**Kick-off: twin-arm deburring station**

Jobbing foundries still grind the bore and flange edges of large iron castings by hand, in dust, and struggle to keep people at it. Our dealers ask for a pair of six-axis robot arms on pedestals that deburr a casting where it stands on its pallet. We plan 200 pairs a year.

What is already there:
- Castings of about 650 × 550 mm and 700 mm high, on pallets 1,000 mm square. The pallet's top is 390 mm above the floor, and its centre is 775 mm in front of the line between the arms, 78 mm off its middle.
- A concrete strip of 2,200 × 540 mm for both pedestals.
- Tools to ISO 9409-1-40-4-M6. Each arm carries a laser sensor head and a small air spindle.
- A separate controller cabinet, which feeds the motors at 200 V, and air at 6 bar.

What each arm has to do:
- Carry 20 kg, with its centre of mass up to 80 mm ahead of the tool face and 80 mm off its axis.
- Reach 1,500 mm from the waist axis to the wrist centre.
- Turn the first three axes at 140°/s and the last three at 300°/s.
- Swing 300° at the waist. With all tool lines connected, bend the wrist 90° either way and roll the tool through 300°.
- Repeat a position within ±0.1 mm.
- Weigh no more than 250 kg bare, without pedestal, tool or added equipment. Dealers lift it with a workshop crane on one hook, and bolt it down and service it with hand tools.
- Keep iron dust out of every room that holds motors or plugs.

The works cost should stay under EUR 40,000 a pair, without controllers and sensor heads. Processes and suppliers are open.

---

### What the casting and a 20 kg tool ask

With the waists 1,520 mm apart, the pallet's centre is √(838² + 775²) = 1,141 mm from the farther one. The far corner of a centred casting adds up to 426 mm. I choose links that reach 150 + 770 + √(740² + 100²) = 1,667 mm. A 470 mm pedestal puts the shoulder 995 mm above the floor, about 100 mm below the casting's top.

The tool face is 100 mm past the wrist centre, so the load sits 180 mm out and 80 mm to the side, 197 mm from the wrist centre. First mass estimates are 30 kg for the upper arm, 37 for the elbow with its equipment, 13 for the forearm and 4 for the wrist. At full stretch J2 holds (30×0.39 + 37×0.80 + 13×1.25 + 4×1.52 + 20×1.71) × 9.81 = 960 N·m. The shoulder's 150 mm offset raises the tilting moment at the waist to about 1,110 N·m, before the turret's own overhang.

### Where the drives and lines go

| Choice | Alternative | Why it loses |
|---|---|---|
| J3 drive at the elbow | In the turret, with a parallel link | It takes 13.9 kg off the elbow, or 105 N·m at J2, which J2 can carry. The link adds a rod, a crank and pivots. |
| J4 motor in the elbow, J5 in the forearm, J6 in the wrist | All three at the elbow, with nested shafts | It moves 1.7 kg back by 0.4 m and 1.3 kg by 0.7 m, which saves only 16 N·m at J2. It needs nested shafts, their bearings and more bevel gears. |
| Cables up through a hollow J1 | A loop round the base drum | 300° on a 145 mm radius pays out 760 mm of loose cable beside the pallet. |

Both arms are the same design, turned to face each other. Only the lances (320 and 480 mm) and the lengths of some outer lines differ.

### Six axes, need against supply

Torques in N·m:

| Axis | Need | Motor × ratio | Reducer | Allowed, rated / peak |
|---|---|---|---|---|
| J1 | acceleration | 6 × 113 = 678 | 490 | 490 / 1,225 |
| J2 | 960 | 10 × 145.6 = 1,456 | 1,225 | 1,200 / 3,000 |
| J3 | 278 | 3.2 × 122 = 390 | 340 | 320 / 800 |
| J4 | 39 | 1.3 × 82.6 = 107 | 76 | 60 / 150 |
| J5 | 39 | 1.3 × 80 = 104 | 60 | 55 / 80 |
| J6 | 16 | 0.65 × 50 = 32.5 | size 20 | 24 / 56 |

J3's need is (13×0.5 + 4×0.75 + 20×0.94) × 9.81. The elbow's own overhang comes out of the 42 N·m left. J1 turns about 148 kg·m² of links and load at full stretch, so its peak torque reaches 165°/s in 2.88 / (1,225/148) = 0.35 s. J4 runs its motor fastest: 350/6 × 82.6 = 4,820 rpm.

A precision reducer is the last stage of every axis. Spur, bevel and belt stages come before it, so their play is divided by at least 32.

J1's main bearings allow 1,764 N·m of tilt, and 3,528 in an emergency stop. J2's full peak would exceed the first figure, so the controller limits J2's acceleration by reach and payload. J4's crossed-roller bearing sees about 210 N·m of forearm and load, against 580.

### Light beyond the shoulder, heavy below it

J2 has 240 N·m in hand, which 32 kg more at the elbow would use up. The upper arm, elbow, forearm and wrist are therefore aluminium; iron weighs 2.7 times as much for the same walls. Base and turret sit close to the waist and can be iron.

The upper arm is a closed box between two harness windows. Taken as 135 × 85 mm with 10 mm walls, one of them cut by a 72 mm window, its section modulus is 132 cm³, so J2's peak stresses it to 23 MPa in bending; fatigue at the window's corners is still to be worked out. Twelve M10 screws at 45 kN hold the shoulder hub by friction: 0.15 × 45 kN × (9×66 + 3×45) mm = 4,900 N·m, against 3,000. Hardened washers spread the heads' load on the aluminium.

### Pieces and processes at 400 arms a year

| Pieces | Material | Process |
|---|---|---|
| Base, turret | cast iron | sand cast, milled |
| Upper arm, elbow housing, forearm, wrist body, wrist covers | A356 | sand cast, milled |
| Front plate, harness clamps, head bracket | 6061-T6 | milled |
| Tool plate, boom post; lances | 6061-T6 | laser-cut and drilled; sawn tube |
| Pedestal | S235 | laser-cut and sawn, welded |
| Sheet covers, panel, brackets | S235 | laser-cut, some bent |
| Tie bars, boom, crush cups | S235 | sawn, bent, turned |
| J1 and J2 stop blocks | S355 | laser-cut; milled |
| Centre gears, pinions | 16MnCr5 | turned, hobbed, case hardened |
| Guard tubes, trunnion, tool flange, stop bushes; J6 plate | C45 | turned; milled |
| Lance foot | stainless 303 | turned |
| Motor covers | ABS | vacuum formed |
| Floor, equipment and rating plates | 5052 | laser-cut |
| Gaskets; window grommet | sponge; NBR | die- or laser-cut; die-cut |
| Battery board | FR4 | printed circuit board |

The cost aim decides two of these. Sand casting needs patterns, not steel dies. Vacuum forming needs one raised tool per cover, where injection moulding needs a large mould. In return the castings need about 2% draft and 3 mm of stock on machined faces, and the covers need sides that lean 5%.

Motors, reducers, the J5 bevel gearbox and belt, bearings, seals, connectors, sensor and spindle are bought.

### Lines through a turning arm

Cables twist along the joint axes, held in lined clips or rubber bushes at both ends: 170° over 424 mm at J1, 105° over 290 at J3 and 200° over 450 at J4. The worst is 444° a metre; the 4.4 mm cables there bear 450. That leaves 1%, so J4's run must be lengthened or pass a twist test before release. The thicker camera cable and the air hose cross J1 in a spiral 680 mm long. At J2 the harness hangs in a loop beside the hub. Ground steel guard tubes keep gear grease off the cables.

From the upper arm on, the tool's lines run outside, in two conduits hung by a spring from a boom on the elbow. The first leads to the valves and plugs on the elbow, the second from there to the tool plate.

### Building, lifting and service

The waist is built upside down on a bench, then bolted to the pedestal with four M16. The J1 motor, J2 reducer and stop follow, then the upper arm and the J2 motor. The elbow and the forearm with its wrist are built on benches. The harness goes in while the base's rear window is open, then the covers close, and equipment and tool follow. For transport, one M12 eyebolt lifts the bare arm in a folded pose, leaning 9°. Grease ports are reached from outside.

### Check

| Target | Verdict |
|---|---|
| 20 kg at 80 / 80 mm | Met at J2 and the wrist on estimated masses; J3 has 42 N·m left for the elbow's own overhang, to be confirmed by weighing |
| Reach 1,500 mm | Met, 1,667 |
| 140 and 300°/s | Open: the drives are set for at least 165 and 340, but at 140 and 300°/s all motors except J3's and J6's turn faster than their rated speeds, J2's at 3,400 rpm against 2,390; their top speeds must be confirmed, or faster motors chosen |
| Waist 300° | Met, 340 |
| Wrist ±90°, roll 300°, lines on | The controller allows ±110° and 360°; the conduit's travel and life are to be tested |
| ±0.1 mm | Open: J1's gear play alone takes up to 0.15 of the 0.2 mm band; to be tested with a closer mesh |
| 250 kg, one hook | Met, 220; DIN 580 gives the M12 eyebolt 340 in line and 240 at 45° |
| Hand tools | Met for bolting down, greasing and covers. Pressed parts would need a press, so dealers are to get a draw screw with sleeves (not drawn yet) for the seals, guard tubes and wrist bearing, and crush cups ready pressed into their stop block, which one M12 screw holds |
| Floor strip | The feet fit, 1,990 × 470 mm, but their anchors stand 60 mm from its edges; their hold must be worked out, or the holes moved in |
| Tool face, 200 V, 6 bar | Met: 50 mm spigot, four M6 on 40 mm; 200 V motors, 6 bar spindle |
| Dust | To be tested |
| Cost | Not costed, open until quotes are summed; sand castings, formed covers and one arm design serve it |

Weak spots that stay open:
- J1's gear mesh has 0.24 mm of play at 80 mm radius. Through 32.5:1 that is 0.15 mm at full reach when the load reverses. The gears must be cut or set closer.
- The upper arm's windows stay partly open. Cables, their clamps and an earth lug lie there, but no motor or plug.
- The J6 motor's lead wants a 20 mm bend radius and may fall below it near J5's ends. It needs a life test, and a roomier loop or J5 limits nearer ±90° if it fails.
- The harness loop into the elbow hub bends on about 33 mm, which is tight for a conduit; it needs a longer loop or a suppler conduit.
- In an overrun at speed, J1's stop post bends and J2's crush cups crumple; both are renewed. J3's stop has still to be sized for that, and inspected after it.
- The spindle's square body stands 6 mm out past its wheel, and in a 200 mm bore its corners stand out 7.3 mm. They follow 52 mm behind the wheel, so the lance must lean just over 8° there, and more in a narrower bore. Where the casting doesn't allow that, a slimmer spindle is needed.

design.py (build123d, millimetres) builds the pieces and their assembly, and ends with product, the parts list, where each made piece names the folder of its shop programs. Part 1 of 5:

FILE: design.py
"""Two six-axis arms of 20 kg payload on pedestals, each with a sensor head and a deburring lance."""
import math
from bisect import bisect
from collections import namedtuple
from functools import cache, partial
from itertools import accumulate

from build123d import *


# Each link has its own frame, on its joint: X forward, Y left, Z up, with the upper arm upright and the forearm level.
# ---------------------------------------------------------------- axes
SHOULDER = (150, 525)
UPPER_ARM = 770
ELBOW_RISE = 100
FOREARM = 740
WRIST = 100
ARM_SPACING = 1520
# J3 is counted as the controller counts it: the forearm's pitch from level.
POSE = {"left": (-66, 30, -68, 100, -75, 0), "right": (62, 32, -28, 0, -67, 0)}
LIMITS = ((-170, 170), (-90, 160), (-65, 145), (-200, 200), (-140, 140), (-450, 450))
# These are the bare arm's ranges. With the sensor head and its conduit on, the cell's controller keeps J5 within 110 and J6 within 180 either way.
SPEEDS = (165, 165, 175, 350, 340, 520)
PAYLOAD = 20

# ---------------------------------------------------------------- standards
PITCH = {3: 0.5, 4: 0.7, 5: 0.8, 6: 1, 8: 1.25, 10: 1.5, 12: 1.75, 16: 2}
TAP_DRILL = {3: 2.5, 4: 3.3, 5: 4.2, 6: 5, 8: 6.8, 10: 8.5, 12: 10.2, 16: 14}
CLEARANCE = {3: 3.4, 4: 4.5, 5: 5.5, 6: 6.6, 8: 9, 10: 11, 12: 13.5, 16: 18}
COUNTERBORE = {3: 6.5, 4: 8, 5: 9.5, 6: 11, 8: 14.5, 10: 17.5, 12: 20, 16: 30}
CAP_HEAD = {3: (5.5, 2.5), 4: (7, 3), 5: (8.5, 4), 6: (10, 5), 8: (13, 6), 10: (16, 8), 12: (18, 10), 16: (24, 14)}  # ISO 4762: head, key
# The joints' screws stand on hardened washers where they clamp cast aluminium: 45 kN on an M10 press 205 MPa, 10.5 kN on an M5 190 MPa
HARD_WASHER = {5: (5.3, 10, 1), 10: (10.5, 20, 2)}  # ISO 7089, 300 HV
SEAL_WASHER = {6: (6.7, 10, 1), 10: (10.7, 16, 1.5)}  # bonded seals under the grease plugs
DRILL_POINT = 0.18
DRAFT = 0.02
STOCK = 3  # on the faces of a casting that are machined
LEAD_IN = 0.5
LEAD_TAPER = 1.5  # a leading cone is so many times as long as it is under size: 18 degrees
PLAY = 0.04  # comes off a pilot or a shaft that slides in
MILLED_PLAY = 0.14  # the same in a seat too wide for the boring head
PRESS = 0.03
DOWEL_SLIP = 0.05  # a plate is reamed so much over the pair of dowels that stand in its casting
BEARING_FIT = 0.01  # k5 on a shaft, M7 in a housing
BACKLASH = 0.06  # of the module; every spur mesh lies before a cycloidal or strain wave reducer, which divides its play
MARK_WIDTH, MARK_DEPTH = 2, 2  # zero marks: two grooves stand in line across each joint when it is at 0
GASKET, GASKET_SQUEEZED, SPONGE, SPONGE_SQUEEZED = 1.5, 1, 3, 2  # soft closed-cell sponge (ASTM D1056 2A1) under cast covers and under sheet ones keeps dust out of the electrical rooms

Gear = namedtuple("Gear", "module teeth")
Round = namedtuple("Round", "outside inside leads", defaults=((), ()))  # steps (diameter, length) from z = 0 up; leads (outer step, under size) are cones at their far ends
Bearing = namedtuple("Bearing", "bore outside width")
Key = namedtuple("Key", "width proud")
Motor = namedtuple("Motor", "square pilot circle screw flange stator brake encoder shaft reach key end_screw")
Reducer = namedtuple("Reducer", "flange_d flange pilot_d pilot nose carrier_d output bore screw sunk case_holes output_screw output_holes grease_holes")
Wave = namedtuple("Wave", "output_d proud pilot_d mount flange_d flange back_d back cam shaft case_holes output_screw output_holes")
Post = namedtuple("Post", "thread flats long")
Clip = namedtuple("Clip", "bore screw wide reach")  # reach: from the screw to the loop's middle


def apart(a, b):
    return a.module * (a.teeth + b.teeth) / 2


def tip(gear):
    return gear.module * (gear.teeth + 2)


def length(steps):
    return sum(run for _, run in steps)


# ---------------------------------------------------------------- features
# A feature lies along an axis; (u, v) are the other two coordinates: X: (y, z), Y: (x, z), Z: (x, y).
CUT, KEEP = Mode.SUBTRACT, Mode.INTERSECT
CENTRE = ((0, 0),)


def spot(axis, w, u=0, v=0):
    return Vector({"X": (w, u, v), "Y": (u, w, v), "Z": (u, v, w)}[axis])


def polar(r, angle, centre=(0, 0)):
    return centre[0] + r * math.cos(math.radians(angle)), centre[1] + r * math.sin(math.radians(angle))


def bearing_of(a, b):
    return math.degrees(math.atan2(b[1] - a[1], b[0] - a[0]))


def ring(d, count, start=0, centre=(0, 0)):
    return [polar(d / 2, start + 360 * k / count, centre) for k in range(count)]


def grid(us, vs):
    return [(u, v) for u in us for v in vs]


def shifted(points, by):
    return [(u + by[0], v + by[1]) for u, v in points]


def corners(*points):
    """An outline from an anticlockwise polygon (u, v, radius), as circles (u, v, r); r is negative in a hollow corner."""
    circles = []
    for a, b, c in zip(points[-1:] + points[:-1], points, points[1:] + points[:1]):
        turn = (bearing_of(b, c) - bearing_of(a, b) + 180) % 360 - 180
        r = math.copysign(b[2], turn)
        circles.append((*polar(r / math.cos(math.radians(turn / 2)), bearing_of(a, b) + turn / 2 + 90, b), r))
    return circles


def oblong(u0, u1, v0, v1, r):
    return corners((u0, v0, r), (u1, v0, r), (u1, v1, r), (u0, v1, r))


def mark(near, far, angle, centre=(0, 0)):
    return [(*polar(r, angle, centre), MARK_WIDTH / 2) for r in (near, far)]


def inset(circles, by):
    return [(u, v, r - by) for u, v, r in circles]


def flank(a, b):
    """The outward direction of the straight that runs from circle a to circle b."""
    return bearing_of(a, b) - math.degrees(math.acos((a[2] - b[2]) / math.dist(a[:2], b[:2])))


def arcs(circles):
    """Start, middle and end of the arc that the outline makes on each of its circles."""
    found = []
    for a, b, c in zip(circles[-1:] + circles[:-1], circles, circles[1:] + circles[:1]):
        sweep_angle = (flank(b, c) - flank(a, b)) % math.copysign(360, b[2])
        found.append([polar(b[2], flank(a, b) + sweep_angle * t, b) for t in (0, 0.5, 1)])
    return found


def profile(axis, w, circles):
    bows = [[spot(axis, w, *p) for p in arc] for arc in arcs(circles)]
    return Face(Wire([edge for a, b in zip(bows, bows[1:] + bows[:1]) for edge in (Edge.make_three_point_arc(*a), Edge.make_line(a[2], b[0]))]))


def slab(axis, circles, a, b, mode=Mode.ADD):
    """A rounded outline, extruded from a to b."""
    extrude(profile(axis, a, circles), abs(b - a), dir=spot(axis, b - a).normalized(), mode=mode)


def prism(axis, points, a, b, mode=Mode.ADD):
    """A polygon, extruded from a to b."""
    extrude(Face(Wire.make_polygon([spot(axis, a, *p) for p in points])), abs(b - a), dir=spot(axis, b - a).normalized(), mode=mode)


def brick(x0, x1, y0, y1, z0, z1, mode=Mode.ADD):
    with Locations(((x0 + x1) / 2, (y0 + y1) / 2, (z0 + z1) / 2)):
        Box(abs(x1 - x0), abs(y1 - y0), abs(z1 - z0), mode=mode)


def between(a, b, t):
    """The level that lies the share t of the way from level a to level b."""
    return a[0] + (b[0] - a[0]) * t, [tuple(p + (q - p) * t for p, q in zip(c, d)) for c, d in zip(a[1], b[1])]


def tapered(axis, *levels, mode=Mode.ADD):
    """A loft through levels (w, outline) or (w, outline, blend). A blend rounds the crease there over that length; at an end it rounds the edge."""
    runs = []
    for k, (w, circles, *blend) in enumerate(levels):
        here = (w, circles)
        if not blend or not blend[0]:
            runs.append([here])
            continue
        a, b = [between(here, levels[n], blend[0] / abs(levels[n][0] - w)) if 0 <= n < len(levels) else (w, inset(circles, blend[0])) for n in (k - 1, k + 1)]
        runs.append([a, between(here, between(a, b, 0.5), 0.56), b])
    wires = [[profile(axis, *step).outer_wire() for step in run] for run in runs]
    spans = [run for run in wires if len(run) > 1] + [[a[-1], b[0]] for a, b in zip(wires, wires[1:])]
    skin = [Face(wires[0][0]), *(face for span in spans for face in Shell.make_loft(span, len(span) == 2).faces()), Face(wires[-1][-1])]
    add(Solid(Shell(skin)), mode=mode)


def drafted(axis, circles, a, b, parting, edges=(0, 0), slope=DRAFT, mode=Mode.ADD):
    """An outline, true at the parting, that leans in toward a and b, where its edges may be rounded."""
    steps = [(a, edges[0]), *[(parting, 0)] * (min(a, b) < parting < max(a, b)), (b, edges[1])]
    tapered(axis, *[(w, inset(circles, slope * abs(w - parting)), blend) for w, blend in steps], mode=mode)


def turned(axis, points, at=CENTRE, mode=Mode.ADD):
    """A section of points (diameter, w) or (diameter, w, radius), revolved about the axis at each place."""
    section = Face(Wire.make_polygon([spot(axis, w, d / 2) for d, w, *_ in points]))
    for d, w, radius in (p for p in points if len(p) == 3):
        section = section.fillet_2d(radius, section.vertices().sort_by_distance(spot(axis, w, d / 2))[:1])
    with Locations([spot(axis, 0, *p) for p in at]):
        add(Solid.revolve(section, 360, Axis((0, 0, 0), spot(axis, 1))), mode=mode)


def rod(axis, d, a, b, at=CENTRE, mode=Mode.ADD):
    turned(axis, [(0, a), (d, a), (d, b), (0, b)], at, mode)


def bore(axis, d, a, b, at=CENTRE):
    rod(axis, d, a, b, at, CUT)


def seat(axis, d, mouth, floor, at=CENTRE):
    """A fitting bore with a lead-in chamfer."""
    lead = math.copysign(LEAD_IN, floor - mouth)
    turned(axis, [(0, mouth), (d + 2 * LEAD_IN, mouth), (d, mouth + lead), (d, floor), (0, floor)], at, CUT)


def tapped(axis, m, mouth, end, at):
    """A blind thread, with its core hole three pitches deeper."""
    core, way = TAP_DRILL[m], math.copysign(1, end - mouth)
    floor = end + way * 3 * PITCH[m]
    turned(axis, [(0, mouth), (m, mouth), (m, end), (core, end), (core, floor), (0, floor + way * DRILL_POINT * core)], at, CUT)


def counterbored(axis, m, mouth, under_head, end, at, wide=None):
    wide = wide or COUNTERBORE[m]
    turned(axis, [(0, mouth), (wide, mouth), (wide, under_head), (CLEARANCE[m], under_head), (CLEARANCE[m], end), (0, end)], at, CUT)


def level(edges, axis, w):
    """The edges that lie in the plane across the axis at w."""
    return [e for e in edges if all(abs((e @ t).dot(spot(axis, 1)) - w) < 0.001 for t in (0, 0.3, 1))]


# ---------------------------------------------------------------- bought drives and bearings
J1_MOTOR = Motor(130, 110, 145, 8, 12, 95, 28, 27, 22, 46, Key(6, 2.5), 8)
J2_MOTOR = J1_MOTOR._replace(flange=14, stator=125)
J3_MOTOR = Motor(90, 80, 100, 6, 10, 120, 30, 26, 16, 37, Key(5, 2), 6)
WRIST_MOTOR = Motor(60, 50, 70, 4, 7, 88, 28, 22, 11, 33, Key(4, 1.5), 4)  # J4 and J5
J6_MOTOR = WRIST_MOTOR._replace(stator=68, reach=24)
MOTOR_PILOT, MOTOR_SHOULDER = 3, 6
SOCKET_BACK, SOCKET_BLOCK = 40, 30  # a large motor has an angled socket behind its flange, whose mouth faces rearward
TWIN_BACK, TWIN_HEIGHT, TWIN_APART = 30, 4, 18  # the two sockets of a 60 mm motor stand side by side
END_WASHER = {8: (28, 3), 6: (22, 2), 4: (15, 1.2)}
J2_CLUSTERS = [polar(r, a + turn) for a in (30, 150, 270) for r, turn in ((66, -18.5), (66, 0), (66, 18.5), (45, 0))]
HUB_DOWEL, HUB_DOWELS = (10, 28), [polar(66, a) for a in (90, 210)]  # spring pins, which give way to the pilot and back up the 4900 N m that the J2 hub holds by friction
J1_REDUCER = Reducer(222, 46, 182, 10, 14, 160, 69, 76, 10, 0, ring(202, 8, 8.5), 12, ring(125, 6, 30), [(62, 0)])
J2_REDUCER = Reducer(222, 30, 186, 20, 32, 160, 68, 42, 8, 9, ring(204, 12, 10), 10, J2_CLUSTERS, [polar(68, 213)])
J3_REDUCER = Reducer(176, 29, 146, 10, 19, 126, 54, 66, 6, 7, ring(161, 12, 15), 10, ring(104, 8), ring(108, 2, -22.5))
J4_UNIT = Wave(122, 1, 128, 15, 145, 12, 124, 45, 98, 46, ring(137, 12, 15), 5, ring(112, 8, 22.5))
J5_UNIT = Wave(66, 2, 85, 20, 102, 10, 85, 37, 61, 15, ring(94, 12, 15), 5, ring(38, 6, 30))
J5_SPIGOT, J5_DOWEL, J5_DOWEL_AT = (20, 4), (6, 12), [(27, 0)]
WAVE_OUTPUT, WAVE_RACE, WAVE_CAM = 12, (15, 25), 32  # depths behind a strain wave unit's output face
INPUT_GEAR_END, BEVEL_NECK = 98, 48
O_RING_CORD, O_RING_GROOVE, O_RING_BACK = 2, (1.6, 2.8), 5
FACE_RINGS, GREASE_RING, RING_RECESS = {"J1": 86, "J2": 50, "J3": 74}, 10, 1.5  # O-rings on a carrier's face, round its bore and each grease hole
RING_GRIP = 0.2  # a recess is so much smaller than its ring, which stays in while the link is offered up
WRIST_BEARING = Bearing(50, 65, 7)  # 61810
J1_SEAL, J3_SEAL, J4_SEAL, J5_SEAL = Bearing(60, 75, 8), Bearing(50, 62, 7), Bearing(35, 47, 7), Bearing(50, 58, 4)
LONG_POST, SMALL_POST = Post(6, 10, 75), Post(4, 7, 20)
# Rubber-lined clips (DIN 3016) grip each end of every run that a joint twists or bends
CLIPS = {"Base": Clip(20, 6, 15, 19), "Coil": Clip(13, 6, 15, 15), "Turret": Clip(25, 6, 15, 21), "Arm": Clip(29, 5, 12, 22), "Elbow": Clip(14, 6, 15, 16),
         "Roll": Clip(10, 6, 15, 14), "Forearm": Clip(10, 4, 9, 13), "Wrist": Clip(6, 4, 9, 9), "Cheek": Clip(6, 4, 9, 9)}
CLIP_WALL, CLIP_TAB = 2, 1.5
BUNDLES = {"arm": 20, "elbow": 13}  # the bores of grommets and liners, a few tenths under their bundles
TIE_BAR, TIE_SPANS = 14, {"Base": (-104, 104), "Elbow": (-48, 48)}  # a square bar on two columns of posts holds a clip on the joint's axis
TIE_BAR_OFF = {name: (CLIPS[name].bore + TIE_BAR) / 2 + CLIP_WALL for name in TIE_SPANS}

# ---------------------------------------------------------------- pedestal
PEDESTAL_HEIGHT = 470
PLATE = 20
FOOT_PLATE, TOP_PLATE = 470, 365
COLUMN, COLUMN_WALL, COLUMN_CORNER = 320, 9, 14
COLUMN_VENT = 120
ANCHORS = grid((-210, 210), (-210, 210))
JACK_LUG = (26, 10, 24)
JACK_X, JACK_Z = (-140, 140), 12

# ---------------------------------------------------------------- base
BASE_FOOT, BASE_FOOT_HEIGHT, BASE_BOLT_SEAT = 343, 20, 18
BASE_BOLTS = grid((-150, 150), (-150, 150))
BASE_DRUM, BASE_WALL, BASE_TOP = (296, 286), 14, 260
BOX_BACK, BOX_HALF, BOX_TOP = -171, 120, 224
BASE_WINDOW = oblong(-88, 97, 34, 196, 14)
DECK_UNDER, WELL_D, WELL_FLOOR = 220, 226, 244
BASE_FLATS = [oblong(a, b, 140, 184, 11) for a, b in ((-85, -9), (9, 85))]
BASE_FLAT_Y = 137
NAME_PAD, NAME_PAD_PROUD = oblong(-50, 50, 72, 120, 5), 2
RATING_PLATE, RATING_PLATE_AT, BOX_LEAN = (66, 38, 1), (-126, 143), 4
TOP_RING, TOP_RING_SHEET = (283, 225), 2
TOP_RING_SCREWS = ring(256, 6, 30)
J1_STOP_R = 127
# The stop's post bears the drive's peak torque at 150 MPa; in an overrun at speed it bends to take the energy, and is renewed.
STOP_FOOT, STOP_POST, STOP_THICK = (70, 16), (22, 14, 52), 25  # foot's width and height; post's width at root and tip, and its top
STOP_SEAT, STOP_SLOT_PLAY, STOP_BLOCK_SCREWS = BASE_TOP - 6, 0.3, (-24, 24)  # the foot is keyed into the rim
STOP_SPIGOT, BUFFER, BUFFER_STRETCH = 5, (20, 28, 14), 0.5  # each stop bush stands in a seat and wears a polyurethane sleeve
STOP_BUSH = Round([(BUFFER[0] - PLAY, STOP_SPIGOT + BUFFER[2])], [(12.5, STOP_SPIGOT + BUFFER[2])])
J1_DRAIN, J1_DRAIN_SEAT = [(0, 231)], 141  # grease goes in on the turret, down through the reducer and out here
PANEL, PANEL_SHEET, PANEL_INSIDE = oblong(-113, 113, 8, 219, 6), 4, BOX_BACK - SPONGE_SQUEEZED
PANEL_OPENING = inset(BASE_WINDOW, -3)  # in its gasket
PANEL_SCREWS = grid((-102, 102), (30, 207))
PANEL_SOCKETS, AIR_INLET_AT = ((42, 66), (42, 138)), (4, 102)  # power, encoders; air
SOCKET_PITCHES = (103, 83)  # heavy-duty housings, sizes 16B and 10B
SOCKET_SCREWS = [p for pitch, at in zip(SOCKET_PITCHES, PANEL_SOCKETS) for p in shifted(grid((-pitch / 2, pitch / 2), (-16, 16)), at)]
CAMERA_INLET_AT, PORT_THREAD = (16, 180), 16
PANEL_PORTS = ((AIR_INLET_AT, 1), (CAMERA_INLET_AT, 1.5))  # M16 x 1 and M16 x 1.5
BATTERY_AT, BATTERY_BOX, BATTERY_SCREWS = (-52, 152), 62, ((0, -37), (0, 37))
CELL_D, CELL_LENGTH, CELLS = 26, 50, grid((-14, 14), (-14, 14))  # IEC LR14
BOARD, BOARD_AT, BOARD_SCREWS, STANDOFF = (60, 44, 1.6), (-50, 70), grid((-25, 25), (-17, 17)), 7
BASE_POSTS, BASE_CEILING, EARTH_AT, EARTH_FACE = grid([TIE_BAR_OFF["Base"]], TIE_SPANS["Base"]), DECK_UNDER - 2, (70, 178), -145
COIL_SCREW = [(72, 0)]  # under the base's tie bar, where the spiral of camera cable and air hose ends

# ---------------------------------------------------------------- turret
TURRET_UNDER, DECK_TOP, DECK_CROWN, LEDGE = 310, 380, 386, 352
DRUM_R = 145
HOOD = [(*SHOULDER, DRUM_R), (-42, 528, 40), (-98, 462, 30), (-122, 311, 6), (130, 311, 6)]
HOOD_RIM, HOOD_BACK, HOOD_WALL, BACK_WALL = -25, 46, 11, 10
J2_FACE, J2_MOTOR_FACE, J2_MOTOR_SPOT = 65, 25, 184
J2_FACING = 2 * DRUM_R + 40  # takes in the whole path of the upper arm's stop lug
DECK = [(0, 0, 130), (-73, -149, 20), (23, -149, 20), (117, -62, 18), (40, 0, 100), (119, 48, 16)]
DECK_RELIEF = corners((89, 64, 3), (170, 64, 3), (170, 150, 3), (57, 150, 3))  # lets the upper arm swing right down
J1_WHEEL, J1_PINION = Gear(2, 80), Gear(2, 23)
J1_MOTOR_AT = polar(apart(J1_WHEEL, J1_PINION), 256)
J1_MOTOR_SEAT = oblong(-108, 60, -260, -30, 41)
J1_WHEEL_Z, J1_ROOM_D, J1_ROOM_TOP = 335, 170, 357
J1_SEAT_TOP, J1_PINION_ROOM = 324, (56, 320)  # the two bores run 4 into each other, above the O-ring's track
CABLE_WINDOW = oblong(-106, -48, 410, 462, 11)
TONGUE_X, TONGUE_Z, TONGUE_WIDTH, TONGUE_SHEET = -77, 410, 70, 5
TONGUE_REACH, TONGUE_DROP, TONGUE_END, TONGUE_FOOT = 72, 55, 40, 15
TONGUE_SCREWS = [(TONGUE_X + u, TONGUE_Z - 18) for u in (-24, 24)]
WINDOW_GROMMET, WINDOW_HOLE = inset(CABLE_WINDOW, -0.4), (TONGUE_X, 434)
TURRET_POST = (-CLIPS["Turret"].reach, 485)
MASTER_HALF, MASTER_FACE, MASTER_SCREW = 42, 131, [(0, 338), (-29, 338)]  # seat of the mastering fixture
MASTER_PAD = oblong(-MASTER_HALF, MASTER_HALF, TURRET_UNDER - 2, LEDGE - 1.5, 4)
GUSSET = ((HOOD_BACK - 6, oblong(-12, 16, 340, 432, 4)), (118, oblong(-10, 14, 342, 351, 3)))
CHIN = oblong(170, 222, 368, 410, 4)
CHIN_SCREW = [(215, 402)]
# J2's stop: a block keyed into the turret carries two mild steel cups, which stand along the lug's path. A cup bears 32 kN, over the drive's peak of 23;
# in an overrun it crumples at 40 to 75 kN, takes the arm's 670 J in 10.5 mm, before the arm would meet the turret, and is renewed
J2_STOP_AT, J2_STOP_R, J2_STOP_SPLAY, J2_STOP_BACK = 235, 132, 24, 31  # direction; the cups' radius and angle at half crush, and the block's face behind that
J2_STOP_SPAN, J2_STOP_Y, J2_STOP_PLAY = (120, 150), (57, 77, 90), 0.05  # the block's radii; its sole, the cups' axis and its top
CRUSH_CUP, CUP_BORE, CUP_SEAT = Round([(20 + 2 * PRESS, 50)], leads=[(0, 1)]), (15, 43), (20, 6)
# The eyebolt lifts the bare arm in its transport pose, J2 at 16, J3 at -81 and the others at 0: it then hangs upright, and leans 9 degrees to the side.
EYEBOLT_AT, EYEBOLT_SEAT, EYEBOLT_SHANK = (SHOULDER[0], 42), 667, 20.5
J1_GREASE, J1_GREASE_SEAT = [(-22, 70), (-37, 66)], 383  # inlet and vent
COVER_WALL, COVER_SLOPE, COVER_GAP, LIP, LIP_SCREW = 3, 0.05, 1.5, 17, 10
RIM_SPONGE = 2  # a strip of sponge is squeezed into that gap
LIP_PLAY, LIP_PAD = 1, 16  # a cover clears its cast lip, and bears on a pad at each screw
TURRET_COVER = (82, 148, [(150, 517, 110), (-35, 518, 36), (-77, 462, 26), (-99, 330, 12), (120, 330, 12)])  # depths of crease and end, and the end's outline
# A floor plate closes the cover from below; the sponge on it meets the cover's foot, the J1 motor's flange and the casting
FLOOR_EDGE, FLOOR_SHEET, FLOOR_SPONGE, FLOOR_OVERHANG = HOOD_RIM - LIP, 3, 5, 2
FLOOR_NOTCH = [J1_MOTOR_AT[k] + way * (J1_MOTOR.square / 2 + 1) for k, way in ((0, -1), (0, 1), (1, -1))]
FLOOR = corners((-126, FLOOR_EDGE - 1, 2), (-123, -108, 30), (-106, -174, 6), (181, -174, 6), (209, -108, 30), (213, FLOOR_EDGE - 1, 2),
                (FLOOR_NOTCH[1], FLOOR_EDGE - 1, 1), (*FLOOR_NOTCH[1:], 15), (*FLOOR_NOTCH[::2], 15), (FLOOR_NOTCH[0], FLOOR_EDGE - 1, 1))
FLOOR_SCREWS = [(-103, -70), (52, -130), (115, -62)]
TURRET_COVER_FOOT = DECK_TOP + FLOOR_SHEET + 0.7 * FLOOR_SPONGE
TURRET_COVER_SCREWS = ((0, 0, 0), (0, 90, 0), (2, 180, 40))  # circle of the outline, direction, distance on along the straight

# ---------------------------------------------------------------- upper arm
ELBOW_HUB = (0, UPPER_ARM)
ARM_OUTLINE = [(0, 0, 118), (680, 350, -600), (380, 595, -300), (*ELBOW_HUB, 94), (-368, 600, -300), (-668, 330, -600)]
ARM_CROWN = [(0, 0, 78), (652, 330, -600), (352, 600, -300), (*ELBOW_HUB, 84), (-357, 600, -300), (-657, 310, -600)]
ARM_PARTING, ARM_LAND = 146, 190
SHOULDER_HUB_Y, ELBOW_HUB_Y, SHOULDER_BOSS, ELBOW_BOSS = (96, 163), (134, 188), (164, 172), (134, 193)
HUB_FACINGS = ((240, 98), (196, 136))  # diameter and face: each hub is milled 3 clear of its reducer's case
HUB_PAD, HUB_PAD_TOP, HUB_NOTCH, HUB_NOTCH_FLOOR = [(0, 28, 12), (0, 84, 44)], 177, oblong(94, 140, -26, 26, 6), 150
ARM_SIDE = corners((SHOULDER_HUB_Y[0], -130, 2), (SHOULDER_HUB_Y[1], -130, 2), (SHOULDER_HUB_Y[1], 40, 100), (180, 200, 100), (180, 640, 100), (ELBOW_HUB_Y[1], 690, 100),
                   (ELBOW_HUB_Y[1], 880, 2), (ELBOW_HUB_Y[0], 880, 2), (ELBOW_HUB_Y[0], 667, 8), (108, 627, 60), (70, 150, 25), (SHOULDER_HUB_Y[0], 114, 4))
ARM_WALL = 10
ARM_ROOM = corners((106, 124, 8), (161, 124, 8), (170, 200, 100), (170, 668, 8), (145, 668, 8), (118, 624, 50), (80, 156, 15))
ARM_WINDOWS = [oblong(-36, 36, 136, 290, 12), oblong(-36, 36, 542, 664, 12)]  # between them the arm is a closed box
ARM_DUCT = oblong(-30, 30, 270, 565, 6)
ARM_COVER, COVER_SHEET = oblong(-51, 51, 185, 605, 6), 2
JOGGLE_AT, JOGGLE, JOGGLE_ANGLE = 250, 16, 45  # the cover's lower end stands off the arm, to let the harness in
ARM_COVER_SCREWS, JOGGLE_SCREWS, BRACKET_SCREWS = [[(side * 43.5, z) for side, z in places] for places in (((-1, 262), (1, 262), (-1, 592)), grid((-1, 1), [200]), grid([1], (560, 592)))]
ARM_RIBS, ARM_RIB_TOP, RIB = (250, 570), 143, 16
J2_PLUGS = [(0, 0), *[(-u, v) for u, v in J2_REDUCER.grease_holes]]
J3_PLUGS = [(u, UPPER_ARM - v) for u, v in J3_REDUCER.grease_holes]
# Split rubber liners and the hub's grommet are stepped: the wide bore grips the conduit's end, the narrow one the cables
SLEEVE_D, LINER_STEPS, GROMMET_STEPS = 40, [(34, 16), (BUNDLES["arm"], 12)], [(29, 13), (BUNDLES["elbow"], 9)]
CLAMP, CLAMP_SCREWS, CLAMP_SEAT = (66, 45, 20), (-26, 26), 30
CLAMP_OUTLINE = [(1 - CLAMP[0] / 2, 1, 1), (-1 - SLEEVE_D / 2, 1, 1), (0, SLEEVE_D / 2, -SLEEVE_D / 2), (1 + SLEEVE_D / 2, 1, 1), (CLAMP[0] / 2 - 1, 1, 1),
                 (CLAMP[0] / 2 - 2, CLAMP[1] - 2, 2), (2 - CLAMP[0] / 2, CLAMP[1] - 2, 2)]
RIB_SCREWS = [*grid(CLAMP_SCREWS, ARM_RIBS[:1]), (-29, ARM_RIBS[1])]
FITTING_AT, FITTING_THREAD, FITTING_HIGH, BRACKET_SHEET = (26, 622), (20, 1.5), 26, 4  # the black conduit starts in a fitting on a bracket
RIB_SEATS, ARM_EARTH = [oblong(-35, 35, 232, 285, 8.5), oblong(-35, 35, 552, 588, 8.5)], (22, 271)
HUB_SCREW_SEAT, J3_SCREW_SEAT, WASHER_SPOT = SHOULDER_BOSS[1] - 2, ELBOW_BOSS[1] - 12, 22
# Lugs on the inner side meet the stops one or two degrees past each limit: hub, direction, half angle, radii and face
STOP_LUGS = (((0, 0), 90, 24, (122, 150), 69), (ELBOW_HUB, 270, 23, (102, 134), 107))

# ---------------------------------------------------------------- elbow
J3_FACE, J3_MOTOR_FACE = 104, 40
ELBOW_FRONT, ELBOW_TOP, ELBOW_CHIN, ELBOW_UNDER, ELBOW_HALF, BARREL_D = 188, 185, -55, -146, 88, 200
BACK_LEAN, BACK_DISTANCE = 25, 102  # the sloping back
ELBOW_OUTLINE = corners((ELBOW_FRONT + 5, ELBOW_CHIN, 3), (ELBOW_FRONT + 5, ELBOW_TOP + 5, 3), (-29, ELBOW_TOP + 5, 16), (-144, ELBOW_CHIN, 16),
                        (-70, ELBOW_UNDER, 30), (70, ELBOW_UNDER, 30), (118, ELBOW_CHIN, 20))
ELBOW_SHOULDER = (46, 140)  # the roof's half width, and the height at which its chamfer ends
FRONT_PLATE = corners((-ELBOW_HALF, ELBOW_CHIN, 12), (ELBOW_HALF, ELBOW_CHIN, 12), (ELBOW_HALF, ELBOW_SHOULDER[1], 12), (ELBOW_SHOULDER[0], ELBOW_TOP, 12),
                      (-ELBOW_SHOULDER[0], ELBOW_TOP, 12), (-ELBOW_HALF, ELBOW_SHOULDER[1], 12))
FRONT_PLATE_THICK = 14
FRONT_SCREWS = [(way * y, z) for way in (-1, 1) for y, z in ((36, 175), (74, 138), (79, 76), (74, -42))]
FRONT_DOWELS, J4_GREASE = [(-74, 20), (74, -18)], [(-8, -18), (66, 22)]  # inlet and drain
J4_VENT = [(166, 0)]  # in the roof: grease rises from the sump past both gears and the strain wave unit before it comes out
ELBOW_WEDGE = corners((56, 118, 5), (56, 180, 5), (-14, 180, 5), (-44, 118, 5))
ELBOW_ROOM = corners((118, -46, 8), (118, 168, 8), (-24, 168, 8), (-127, -53, 8), (-64, -135, 22), (62, -135, 22), (110, -46, 4))
BACK_WINDOW = oblong(-75, 36.6, -37, 156, 10)
BACK_COVER, BACK_SCREWS = oblong(-86, 50, -100, 136, 8), [(-80.5, -80), (-80.5, 96), (43, -80), (43, 120)]
BACK_THREAD, BACK_HOLE, BACK_OPENING = 11.5, 13, oblong(-75, 37, -89, 125, 10)
ELBOW_COVER_RIM = corners((108, -58, 30), (108, 134, 30), (-46, 134, 30), (-134, ELBOW_CHIN, 30), (-69, ELBOW_UNDER + 2, 30), (68, ELBOW_UNDER + 2, 30))
ELBOW_COVER = (56, 94, inset(ELBOW_COVER_RIM, 19))
ELBOW_COVER_SCREWS = ((0, 0, 70), (1, 90, 50), (3, flank(*ELBOW_COVER_RIM[3:5]), 60))
J3_WHEEL, J3_PINION = Gear(1.5, 80), Gear(1.5, 24)
J3_MOTOR_AT = (0, -apart(J3_WHEEL, J3_PINION))
J3_MOTOR_SEAT = oblong(-56, 56, -127, 96, 26)
J3_WHEEL_Y, J3_ROOM_D, J3_ROOM_FLOOR, J3_PINION_ROOM = 76, 130, 58, ((44, 82), (16, 88))
J3_STOPS, J3_STOP_SEAT = [polar(116, a) for a in (6.5, 93.5)], 102
PAD_SCREW, PAD_HOLE = polar(116, 29), polar(124, 24)  # on the pad above the front stop
ELBOW_POSTS, ROLL_POST = grid(TIE_SPANS["Elbow"], [-TIE_BAR_OFF["Elbow"]]), (0, ELBOW_RISE - CLIPS["Roll"].reach)
J4_AXIS = (0, ELBOW_RISE)
J4_WHEEL, J4_PINION = Gear(1, 76), Gear(1, 46)
J4_MOTOR_AT = polar(apart(J4_WHEEL, J4_PINION), 240, J4_AXIS)
J4_MOTOR_FACE, J4_MOTOR_SPOT, J4_WHEEL_X = 114, 84, 147
J4_ROOM_D, J4_ROOM_FLOOR, J4_SUMP = 150, 134, [(-42, -16, 22), (38, -16, 22), (52, 28, 22), (-36, 50, 32)]

# ---------------------------------------------------------------- forearm and wrist
FOREARM_ROOT, FORK_ROOT, FORK_HALF = ELBOW_FRONT + J4_UNIT.mount, 632, 44
ROOT_FLANGE, ROOT_COLLAR = (124, 10), (101, 5)
ROOT_PILOT, ROOT_BORE = (88, 4), 82  # the J5 motor goes in and out through the root
WRIST_CENTRE = (FOREARM, 0)
# x, half height, right side, left side, fullness
FOREARM_ROWS = [(FOREARM_ROOT + 5, 49, -49, 49, 2), (410, 49, -49, 49, 2), (465, 49, -56, 53, 3), (545, 49, -71, 54, 6), (FORK_ROOT + 2, 48, -71, 54, 6)]
FOREARM_ROOM = [(233, 42, -42, 42, 2), (380, 43, -43, 43, 2), (465, 41, -40, 46, 3), (525, 40, -35, 46, 6), (620, 40, -35, 46, 6)]
LEFT_FACE, RIGHT_FACE = 55, -74
LEFT_CHEEK = [(*WRIST_CENTRE, 39), (648, 53, -14), (622, 34, 12), (464, 34, 12), (464, -34, 12), (622, -34, 12)]
RIGHT_NOSE, NOSE_HOLE, NOSE_THREAD = 58, [(-53, 0)], 7
RIGHT_CHEEK = [(*WRIST_CENTRE, RIGHT_NOSE), (645, 246, -200), (548, 28, 18), (548, -28, 18), (645, -246, -200)]
LEFT_SCREWS = [(x, way * z) for x, z in ((459.5, 38.5), (528, 39.5), (618, 39.5)) for way in (-1, 1)]
RIGHT_SCREWS = [(x, way * z) for x, z in ((560, 39.5), (625, 39.5), (690, 44.5)) for way in (-1, 1)]
WRIST_WINDOW = oblong(476, 612, -31.5, 33, 11)
CABLE_COVER, GEAR_COVER = (LEFT_CHEEK, LEFT_SCREWS, 28), (RIGHT_CHEEK, RIGHT_SCREWS, 25)  # outline, screws, height
SIDE_WALL, SIDE_SLOPE, SCALLOP = 4.5, 0.1, (13, 12)
CABLE_COVER_BEVEL = 466  # where the 45 degree bevel of its rear end meets its face
LEAD_RAMP = [(*LEFT_SCREWS[4], 8.7), (675, -48, 8.7)]  # inside the cover, it leads the J6 lead's loop past a screw's boss
FOREARM_CLIP_AT, CHEEK_POST = (510, -36.5), (683, -18)
# J5: motor, bevel gearbox and toothed belt, then a strain wave unit whose crossed roller bearing locates the wrist
BELT_PITCH, BELT_TEETH, BELT_WIDTH, BELT_BACK = 3, 155, 9, 1.3  # HTD 465-3M-09
PULLEY_TEETH, PULLEY_D, PULLEY_WIDTH, PULLEY_HUB, PULLEY_FLANGE = 40, 37.4, 13, 7.5, (43, 1.5)
J5_HEAD_AT = (FOREARM - (BELT_TEETH - PULLEY_TEETH) * BELT_PITCH / 2, 0)
J5_HEAD, J5_HEAD_FACE, J5_HEAD_NOSE, J5_HEAD_SCREWS = 60, -38, 40, grid((-21, 21), (-21, 21))
BELT_TRAVEL = 2  # the gearbox slides so far either way to tension the belt
J5_HEAD_SLOT = [(J5_HEAD_AT[0] + way * BELT_TRAVEL, 0, J5_HEAD_NOSE / 2) for way in (-1, 1)]
J5_HEAD_SEAT = oblong(J5_HEAD_AT[0] - 34, J5_HEAD_AT[0] + 34, -30.5, 30.5, 10.5)
BELT_POCKET, BELT_POCKET_FLOOR = oblong(J5_HEAD_AT[0] - 32, 622, -31, 31, 8.5), -52
TRUNNION_FLOOR, TRUNNION_SCREWS, LEAD_START = 39, ring(33, 3, 60), -96
TRUNNION_POST = polar(16.5, -LEAD_START)  # in the trunnion's own frame
DRUM_GAP, DRUM_GAP_FLOOR, DRUM_GAP_AT = 40, 19, [polar(22, 34 - LEAD_START)]  # the lead comes out of its drum here, to the clip
DRIVE_FACE, DRIVE_PAD, DRIVE_SCREW_SEAT = -42, J5_UNIT.output_d / 2 + 2, -36
J5_MOUNT, PULLEY_Y = DRIVE_FACE - J5_UNIT.mount, DRIVE_FACE - J5_UNIT.back - 1
WRIST_BODY, WRIST_BACK, WRIST_FRONT = oblong(DRIVE_FACE, -DRIVE_FACE, -44, 44, 7), -92, 40
WRIST_END, WRIST_CHAMFER = oblong(-35, 35, -34, 34, 4), 8
WRIST_POCKET, WRIST_POCKET_FLOOR = oblong(-31.5, 31.5, -31.5, 31.5, 7), -84
LEAD_GROOVE = oblong(24, 35.5, -6, 6, 3)  # the J6 motor's lead lies in it while the motor slides in
J6_PLATE_THICK, J6_PLATE_SCREWS, J6_DOWELS = 10, grid((-34.5, 34.5), (-36.5, 36.5)), [(-12, 38), (12, -38)]
J6_UNIT, J6_OUTPUT, J6_UNIT_SCREWS = (84, 20), 36, ring(76, 6, 150)
FLANGE_SCREWS, FLANGE_SCREW_SEAT = ring(59, 6, 30), 3.5
TOOL_SCREWS, TOOL_DOWEL, TOOL_RECESS = ring(40, 4, 45), [(20, 0)], 25  # ISO 9409-1-40-4-M6

# ---------------------------------------------------------------- zero marks, on the link that stands and on the link that turns, for J3 the other way round
J1_MARKS = mark(137, 144, 90), mark(-2, 14, 90, (0, TURRET_UNDER))
J2_MARKS = mark(120, 145, 0, SHOULDER), mark(112, 119, 0)
J3_MARKS = mark(91, 102, 180), mark(88, 96, 180, ELBOW_HUB)
J4_MARKS = mark(67, 80, 90, J4_AXIS), mark(60, 64, 90)
J5_MARKS = mark(38.5, 42, 0, WRIST_CENTRE), mark(41, 44, 0)
J6_MARKS = J5_MARKS[1], mark(30, 37, 0)

# ---------------------------------------------------------------- tool
LANCE_D, LANCE_WALL, LANCE_START, LANCES = 30, 3, 30, {"left": 320, "right": 480}
TOOL_PLATE_X, TOOL_PLATE_THICK, CROSS_SCREW_SEAT = 84, 15, (-62, -24)  # where the cross screw's counterbore begins and ends
CROSS_SCREW_X = TOOL_PLATE_X + TOOL_PLATE_THICK / 2
SENSOR_SCREWS, TOOL_VALVE_SCREWS, DISTRIBUTOR_AT = [(76, -24), (76, 20)], [(28, -40), (52, -40)], (-52, 45)
TOOL_PLATE = [(76, -38, 12), (76, 22, 12), (*DISTRIBUTOR_AT, 28), (-22, -34, 16)]
DISTRIBUTOR_SCREWS, CAMERA_SOCKET, SENSOR_SET_BACK = ((0, -16), (0, 16)), (123, -102, -14), 10
TOOL_VALVE_INLET, TOOL_VALVE_TOP = 18, 68
SPINDLE_AT, SPINDLE_NECK, HEAD_BRACKET_THICK = (46, 0), 36, 20
HEAD_BRACKET = [(0, 0, 23), (*SPINDLE_AT, 27)]
HEAD_SLIT, HEAD_SCREW, HEAD_SCREW_SEAT = [(10, 0, 3), (33, 0, 3)], [(21.5, HEAD_BRACKET_THICK / 2)], 18  # one screw across the slit clamps lance and spindle
# The conduit ends in a holder on the tool plate, so that the tool comes off at the flange alone.
CONDUIT_D, HOLDER_AT, HOLDER_THICK, HOLDER_SCREWS = 23, (-108, 56), 12, shifted(DISTRIBUTOR_SCREWS, DISTRIBUTOR_AT)
SENSOR_SOCKET = (92, 56, 24)

# ---------------------------------------------------------------- equipment on the elbow
SHELF_SHEET = 8
SHELF = corners((-118, -110, 8), (96, -110, 8), (96, -160, 8), (156, -160, 8), (156, 180, 8), (-30, 180, 8), (-30, 46, 8), (-118, 46, 8))
SHELF_SCREWS = grid((20, 126), (-28, 28))
JUNCTION_BOX, JUNCTION_AT, JUNCTION_SCREWS, LID_SCREWS = (180, 100, 66), (56, 138), grid((-60, 60), (-10,)), grid((-81, 81), (-41, 41))
GLANDS, GLAND_Z = (-50, 0, 50), 44
VALVE_AT, VALVE_SCREWS = (72, -34), ((0, -41), (0, 41))
PLUG_HOUSING_AT, PLUG_HOUSING_SCREWS = (-65, 12), ((-42, 0), (42, 0))
BOOM_D, BOOM_BEND, BOOM_Y, BOOM_Z, BOOM_X, BOOM_ACROSS = 16, 32, -140, 305, (70, 295), 265
BOOM_POST, BOOM_POST_X, BOOM_POST_SCREWS, BOOM_POST_THREAD = (36, 20), 140, (-10, 10), 17
BOOM_EARS, BOOM_SLIT, BOOM_SCREW_RISE = 30, 2, 17  # the post is slit above the boom, and a screw draws its ears together
EQUIPMENT_SCREWS = shifted(JUNCTION_SCREWS, JUNCTION_AT) + shifted(VALVE_SCREWS, VALVE_AT) + shifted(PLUG_HOUSING_SCREWS, PLUG_HOUSING_AT)
BOOM_RISE = BOOM_Z - ELBOW_TOP - SHELF_SHEET
BOOM_POST_OUTLINE = corners(*[(way * BOOM_POST[0] / 2, *end) for way in (1, -1) for end in ((-BOOM_RISE, 1), (BOOM_EARS, 6))[::way]])
HANGER_Y, HANGER_DROP = 0, 120
HANGER_CLIP = Pos(32, -34, 7 - HANGER_DROP) * Rot(0, 165, 0)  # the second ring, for the tool's conduit

# ---------------------------------------------------------------- work
PALLET, PALLET_HEIGHT, PALLET_AT, PALLETS = 1000, 130, (78, -775), 3
WORK_AT, WORK_BORE, WORK_BOSS = (128, -880), (70, 545), (135, -150)

# ---------------------------------------------------------------- turned pieces
# A guard tube's nose has the lead-in of ISO 6194-1 for its lip seal.
GUARD_COLLAR, GUARD_SEATS = (76, 6), {"J1": 62, "J3": 66, "J4": 38}
J1_GUARD = Round([GUARD_COLLAR, (GUARD_SEATS["J1"] + 2 * PRESS, 20), (J1_SEAL.bore, DECK_CROWN - DECK_UNDER - 18)], [(53, DECK_CROWN - DECK_UNDER + 8)], [(1, 1), (2, 4)])
J3_GUARD = Round([(70, 4), (GUARD_SEATS["J3"] + 3 * PRESS, 24), (J3_SEAL.bore, 128)], [(60, 22), (44, 134)], [(1, 1), (2, 3.5)])
J4_GUARD = Round([(42, 3), (GUARD_SEATS["J4"] + PRESS, 14), (J4_SEAL.bore, 82)], [(30, 99)], [(1, 1), (2, 3)])
J1_CENTRE_GEAR = Round([(tip(J1_WHEEL), 18)], [(70, 18)])
J3_CENTRE_GEAR = Round([(tip(J3_WHEEL), 14)], [(60, 14)])
J4_CENTRE_GEAR = Round([(tip(J4_WHEEL), 10)], [(42, 10)])
CENTRE_SCREWS = {"J1": ring(86, 4, 45), "J3": ring(76, 4, 45), "J4": ring(56, 4, 45)}
J1_PINION_BLANK = Round([(36, 19), (tip(J1_PINION), 22)], [(J1_MOTOR.shaft, 41)])
J3_PINION_BLANK = Round([(28, 14), (tip(J3_PINION), 18)], [(J3_MOTOR.shaft, 32)])
J4_PINION_BLANK = Round([(20, 16), (tip(J4_PINION), 12)], [(WRIST_MOTOR.shaft, 28)])
TRUNNION = Round([(WRIST_BEARING.bore - BEARING_FIT, 16.5), (53, 1.5), (46, 20)], [(24, 7), (42, 31)])  # journal, collar, and the drum on which the J6 lead winds
TOOL_FLANGE = Round([(70, 8), (50 - PLAY / 2, 6)], [(TOOL_RECESS, 14)])  # ISO 9409-1: spigot 50 h8
LANCE_FOOT = Round([(TOOL_RECESS - PLAY, 4), (56, 10), (28, LANCE_START - 10), (LANCE_D - 2 * LANCE_WALL - 0.2, 75)])


# ---------------------------------------------------------------- shapes that several pieces share
def motor_screws(motor, at=(0, 0)):
    return ring(motor.circle, 4, 45, at)


def contour(steps, way, toothed=None, leads=()):
    """The line (diameter, z) of turned steps, outside (way 1) or inside (-1). Edges that stand out are chamfered, except on a toothed diameter."""
    line, z = [], 0
    for k, (d, run) in enumerate(steps):
        first, last = [d != toothed and (not 0 <= n < len(steps) or way * (d - steps[n][0]) > 0) for n in (k - 1, k + 1)]
        line += [(d - 2 * way * LEAD_IN, z), (d, z + LEAD_IN)] if first else [(d, z)]
        z += run
        if under := dict(leads).get(k):
            line += [(d, z - LEAD_TAPER * under), (d - under, z)]
        else:
            line += [(d, z - LEAD_IN), (d - 2 * way * LEAD_IN, z)] if last else [(d, z)]
    return line


def blank(shape):
    inside = contour(shape.inside, -1) or [(0, 0), (0, length(shape.outside))]
    turned("Z", contour(shape.outside, 1, leads=shape.leads) + inside[::-1])


def toothed_span(shape, gear):
    k = [d for d, _ in shape.outside].index(tip(gear))
    return length(shape.outside[:k]), length(shape.outside[:k + 1])


def gear_outline(gear, z):
    """Involute teeth of 20 degrees; one tooth is centred on +X."""
    pitch_r, step = gear.module * gear.teeth / 2, 360 / gear.teeth
    base_r, root_r, tip_r = pitch_r * math.cos(math.radians(20)), pitch_r - 1.25 * gear.module, tip(gear) / 2

    def unwound(r):
        return math.degrees(math.tan(math.acos(base_r / r)) - math.acos(base_r / r))

    def point(r, angle):
        return Vector(*polar(r, angle), z)

    half_tooth = step / 4 - math.degrees(BACKLASH / gear.teeth) + unwound(pitch_r)
    start_r = max(base_r, root_r)
    radii = [start_r + (tip_r - start_r) * t for t in (0, 0.15, 0.4, 0.7, 1)]
    foot = half_tooth - unwound(start_r)
    edges = []
    for middle in (k * step for k in range(gear.teeth)):
        a, b = [[point(r, middle + way * (half_tooth - unwound(r))) for r in radii] for way in (-1, 1)]
        edges += [Edge.make_spline(a), Edge.make_three_point_arc(a[-1], point(tip_r, middle), b[-1]), Edge.make_spline(b),
                  Edge.make_three_point_arc(*[point(root_r, middle + turn) for turn in (foot, step / 2, step - foot)])]
        if root_r < base_r:
            edges += [Edge.make_line(point(root_r, middle - foot), a[0]), Edge.make_line(b[0], point(root_r, middle + foot))]
    return Face(Wire(edges))


def geared(shape, gear):
    """A gear with its hubs or shaft ends, and its bore."""
    z0, z1 = toothed_span(shape, gear)
    end = length(shape.outside)
    extrude(gear_outline(gear, z0), z1 - z0, dir=(0, 0, 1))
    line = [p for p in contour(shape.outside, 1, tip(gear)) if p[0] != tip(gear)]
    for a, b in ((0, z0), (z1, end)):
        if b > a:
            turned("Z", [(0, a), *[p for p in line if a <= p[1] <= b], (0, b)])
    if shape.inside:
        turned("Z", [(0, 0), *contour(shape.inside, -1), (0, end)], mode=CUT)


def keyway_reach(d, key):
    return d / 2 + key.proud + 0.3

def keyway(d, key, a, b):
    brick(0, keyway_reach(d, key), -key.width / 2, key.width / 2, a, b, CUT)


def limb_section(x, half, right, left, fullness):
    """A section across X that is highest at y = 0 and leans in to both sides; fullness 2 is round, 6 nearly square."""
    edges = []
    for side in (left, right):
        lean = 1.3 * DRAFT * abs(side) * min(fullness - 2, 1)
        turns = [k * math.pi / 400 for k in range(401)]
        rise = [abs(math.sin(t)) ** (2 / fullness) if 0 < k < 400 else 0 for k, t in enumerate(turns)]
        fine = [Vector(x, side * r, (half - lean * r) * math.copysign(abs(math.cos(t)) ** (2 / fullness), math.cos(t))) for t, r in zip(turns, rise)]
        run = [0, *accumulate((b - a).length for a, b in zip(fine, fine[1:]))]
        marks = [(bisect(run, s := run[-1] * k / 12) - 1, s) for k in range(1, 12)]
        points = [fine[0], *(fine[i] + (fine[i + 1] - fine[i]) * ((s - run[i]) / (run[i + 1] - run[i])) for i, s in marks), fine[-1]]
        ways = [Vector(0, way * side, -lean).normalized() * (run[-1] / 12) for way in (1, -1)]
        edges.append(Edge.make_spline(points, ways, parameters=list(range(13)), scale=False))
    return Wire(edges)


def limb(rows, count=22):
    """A smooth loft along X, through even sections on curves that pass through the rows without overshooting them."""
    rates = [[(q - p) / (b[0] - a[0]) for p, q in zip(a, b)] for a, b in zip(rows, rows[1:])]
    slopes = [rates[0], *([2 * p * q / (p + q) if p * q > 0 else 0 for p, q in zip(a, b)] for a, b in zip(rates, rates[1:])), rates[-1]]
    sections = []
    for i in range(count):
        x = rows[0][0] + (rows[-1][0] - rows[0][0]) * i / (count - 1)
        k = min(bisect([row[0] for row in rows], x), len(rates)) - 1
        h = rows[k + 1][0] - rows[k][0]
        t = (x - rows[k][0]) / h
        sections.append(limb_section(*[(1 + 2 * t) * (1 - t) ** 2 * a + t * (1 - t) ** 2 * h * p + t * t * (3 - 2 * t) * b + t * t * (t - 1) * h * q
                                       for a, b, p, q in zip(rows[k], rows[k + 1], slopes[k], slopes[k + 1])]))
    add(Solid.make_loft(sections))


def cover_body(rim, y, shape, wall=0, skirt=0, mode=Mode.ADD):
    """A motor cover that stands on its rim at y and points to -Y; with a wall, the room inside it."""
    crease, end, cap = shape
    tapered("Y", (y - COVER_GAP + skirt, inset(rim, wall + COVER_SLOPE * (COVER_GAP - skirt))), (y - crease + 0.2 * wall, inset(rim, wall + COVER_SLOPE * crease), 6),
            (y - end + wall, inset(cap, 0.65 * wall), 7 - 0.65 * wall), mode=mode)


def cover_lip(rim, y, picks):
    """The lip of a casting over which a motor cover slides."""
    wall = COVER_WALL - 2 * COVER_SLOPE + PLAY
    drafted("Y", inset(rim, wall + LIP_PLAY), y + 2, y - LIP, y + 2, slope=COVER_SLOPE)
    turned("Y", [(0, y + 2), (2 * LIP_PAD, y + 2), (2 * (LIP_PAD - COVER_SLOPE * (LIP + 2)), y - LIP), (0, y - LIP)], [on_rim(rim, pick, wall + LIP_PAD) for pick in picks])


def on_rim(rim, pick, inside):
    k, angle, along = pick
    return polar(along, angle + 90, polar(rim[k][2] - inside, angle, rim[k]))


def cover_screws(rim, y, picks):
    """The places of a motor cover's screws, on its outside and square to it."""
    return [Plane(spot("Y", y - LIP_SCREW, *on_rim(rim, pick, COVER_SLOPE * LIP_SCREW)), z_dir=spot("Y", -COVER_SLOPE, *polar(1, pick[1]))) for pick in picks]


def ring_recess(axis, size, face, way, at=CENTRE):
    """The seat of an O-ring of that bore in a flat face."""
    bore(axis, size + 2 * O_RING_CORD - RING_GRIP, face, face + way * RING_RECESS, at)


def stop_seat(axis, face, way, at):
    seat(axis, BUFFER[0], face, face + way * STOP_SPIGOT, at)
    tapped(axis, 12, face + way * STOP_SPIGOT, face + way * (STOP_SPIGOT + 20), at)


def zero_mark(axis, outline, face, way):
    slab(axis, outline, face, face + way * MARK_DEPTH, CUT)


def pierced(planes, d, depth):
    with Locations(planes):
        Cylinder(d / 2, 2 * depth, mode=CUT)


TURRET_RIM = [*HOOD[:3], (-116, 317, 12), (127, 317, 12)]
TURRET_COVER_PLACES = cover_screws(TURRET_RIM, HOOD_RIM, TURRET_COVER_SCREWS)
ELBOW_COVER_PLACES = cover_screws(ELBOW_COVER_RIM, -ELBOW_HALF, ELBOW_COVER_SCREWS)
LIP_HOLE = 16
ELBOW_BACK = Rot(0, BACK_LEAN, 0) * Pos(-BACK_DISTANCE, 0, 0)  # its X points into the housing
BACK_PLACES = [Plane(ELBOW_BACK * Pos(0, *p) * Rot(0, -90, 0)) for p in BACK_SCREWS]


# ---------------------------------------------------------------- pedestal
def square(side, r):
    return oblong(-side / 2, side / 2, -side / 2, side / 2, r)


def centred(size, r, at=(0, 0)):
    return oblong(at[0] - size[0] / 2, at[0] + size[0] / 2, at[1] - size[1] / 2, at[1] + size[1] / 2, r)


def make_pedestal_foot():
    with BuildPart() as piece:
        slab("Z", square(FOOT_PLATE, 6), 0, PLATE)
        bore("Z", 20, 0, PLATE, ANCHORS)
    return piece.part


def make_pedestal_column():
    with BuildPart() as piece:
        slab("Z", square(COLUMN, COLUMN_CORNER), 0, PEDESTAL_HEIGHT - 2 * PLATE)
        slab("Z", inset(square(COLUMN, COLUMN_CORNER), COLUMN_WALL), 0, PEDESTAL_HEIGHT, CUT)
    return piece.part


def make_pedestal_top():
    with BuildPart() as piece:
        slab("Z", square(TOP_PLATE, 6), 0, PLATE)
        bore("Z", COLUMN_VENT, 0, PLATE)
        bore("Z", 16, 0, PLATE, BASE_BOLTS)
    return piece.part


def make_jack_lug():
    wide, thick, high = JACK_LUG
    with BuildPart() as piece:
        slab("Z", oblong(-wide / 2, wide / 2, -JACK_Z, high - JACK_Z, 2), 0, thick)
        bore("Z", 8, 0, thick)
    return piece.part


# ---------------------------------------------------------------- base
@cache
def base_outside():
    low, high = BASE_DRUM
    box = oblong(BOX_BACK - 5.6, -40, -BOX_HALF, BOX_HALF, 12)
    with BuildPart() as pad:
        turned("Z", [(0, BASE_FOOT_HEIGHT), (low + 2 * NAME_PAD_PROUD, BASE_FOOT_HEIGHT), (high + 2 * NAME_PAD_PROUD, BASE_TOP), (0, BASE_TOP)])
        slab("Y", NAME_PAD, BOX_HALF, low, KEEP)
    with BuildPart() as body:
        drafted("Z", oblong(BOX_BACK - 5.9, BASE_FOOT / 2, -BASE_FOOT / 2, BASE_FOOT / 2, 14), -STOCK, BASE_FOOT_HEIGHT, -STOCK, (0, 3))
        turned("Z", [(0, 10), (low + 30, 10), (low + 30, BASE_FOOT_HEIGHT - 0.5), (low, BASE_FOOT_HEIGHT + 0.5, 10), (high, BASE_TOP + STOCK), (0, BASE_TOP + STOCK)])
        tapered("Z", (10, box), (BOX_TOP, inset(box, BOX_LEAN), 4), (BASE_TOP - 8, oblong(-130, -44, -70, 70, 10)))
        add(pad.part)
    return body.part


@cache
def base_room():
    low, high = [d - 2 * BASE_WALL for d in BASE_DRUM]
    with BuildPart() as room:
        turned("Z", [(0, -STOCK - 1), (low, -STOCK - 1), (high, BASE_CEILING, 14), (54, BASE_CEILING), (54, WELL_FLOOR + 2),
                     (WELL_D - 2 * STOCK, WELL_FLOOR + 2), (WELL_D - 2 * STOCK, BASE_TOP + STOCK + 1), (0, BASE_TOP + STOCK + 1)])
        slab("X", oblong(-BOX_HALF + 16, BOX_HALF - 16, 24, 206, 14), BOX_BACK + 22, -60)
        slab("X", BASE_WINDOW, BOX_BACK - 9, -100)
        slab("X", [(*EARTH_AT, 10), (EARTH_AT[0], BASE_CEILING, 10)], EARTH_FACE - STOCK, EARTH_FACE + 22, CUT)
    return room.part


def stop_slot():
    return centred((64, STOP_FOOT[0] + STOP_SLOT_PLAY), 8.5, (-J1_STOP_R, 0))


def make_base():
    floor = TURRET_UNDER - J1_REDUCER.output
    with BuildPart() as piece:
        add(base_outside())
        add(base_room(), mode=CUT)
        brick(-200, 200, -200, 200, -10, 0, CUT)
        brick(-200, 200, -200, 200, BASE_TOP, 300, CUT)
        brick(-200, BOX_BACK, -200, 200, 0, 300, CUT)
        counterbored("Z", 16, BASE_FOOT_HEIGHT + 1, BASE_BOLT_SEAT, 0, BASE_BOLTS)
        bore("Z", WELL_D, WELL_FLOOR, BASE_TOP)
        seat("Z", J1_REDUCER.carrier_d, WELL_FLOOR, floor)
        bore("Z", GUARD_COLLAR[0] + 4, DECK_UNDER - 4, DECK_UNDER)
        bore("Z", GUARD_SEATS["J1"], DECK_UNDER, floor)
        counterbored("Z", 12, DECK_UNDER - 4, DECK_UNDER, floor, J1_REDUCER.output_holes)
        tapped("Z", 4, BASE_TOP, BASE_TOP - 10, TOP_RING_SCREWS)
        ring_recess("Z", FACE_RINGS["J1"], floor, -1)
        ring_recess("Z", GREASE_RING, floor, -1, J1_REDUCER.grease_holes)
        bore("Z", 7, J1_DRAIN[0][1], floor, J1_REDUCER.grease_holes)
        bore("X", 20, J1_DRAIN_SEAT, BASE_DRUM[0] / 2, J1_DRAIN)
        bore("X", 10, J1_DRAIN_SEAT - 16, J1_DRAIN_SEAT, J1_DRAIN)
        bore("X", TAP_DRILL[10], J1_REDUCER.grease_holes[0][0] - 5, J1_DRAIN_SEAT, J1_DRAIN)
        slab("Z", stop_slot(), STOP_SEAT, BASE_TOP, CUT)
        tapped("Z", 10, STOP_SEAT, STOP_SEAT - 17, grid([-J1_STOP_R], STOP_BLOCK_SCREWS))
        tapped("Z", 6, BASE_CEILING, BASE_CEILING + 12, BASE_POSTS)
        bore("X", 24, EARTH_FACE - STOCK, EARTH_FACE, [EARTH_AT])
        tapped("X", 6, EARTH_FACE, EARTH_FACE + 12, [EARTH_AT])
        tapped("X", 6, BOX_BACK, BOX_BACK + 12, PANEL_SCREWS)
        for flat in BASE_FLATS:
            for way in (-1, 1):
                slab("Y", flat, way * BASE_FLAT_Y, way * 150, CUT)
    return piece.part


def make_rating_plate():
    with BuildPart() as piece:
        slab("Z", centred(RATING_PLATE, 2), 0, RATING_PLATE[2])
    return piece.part
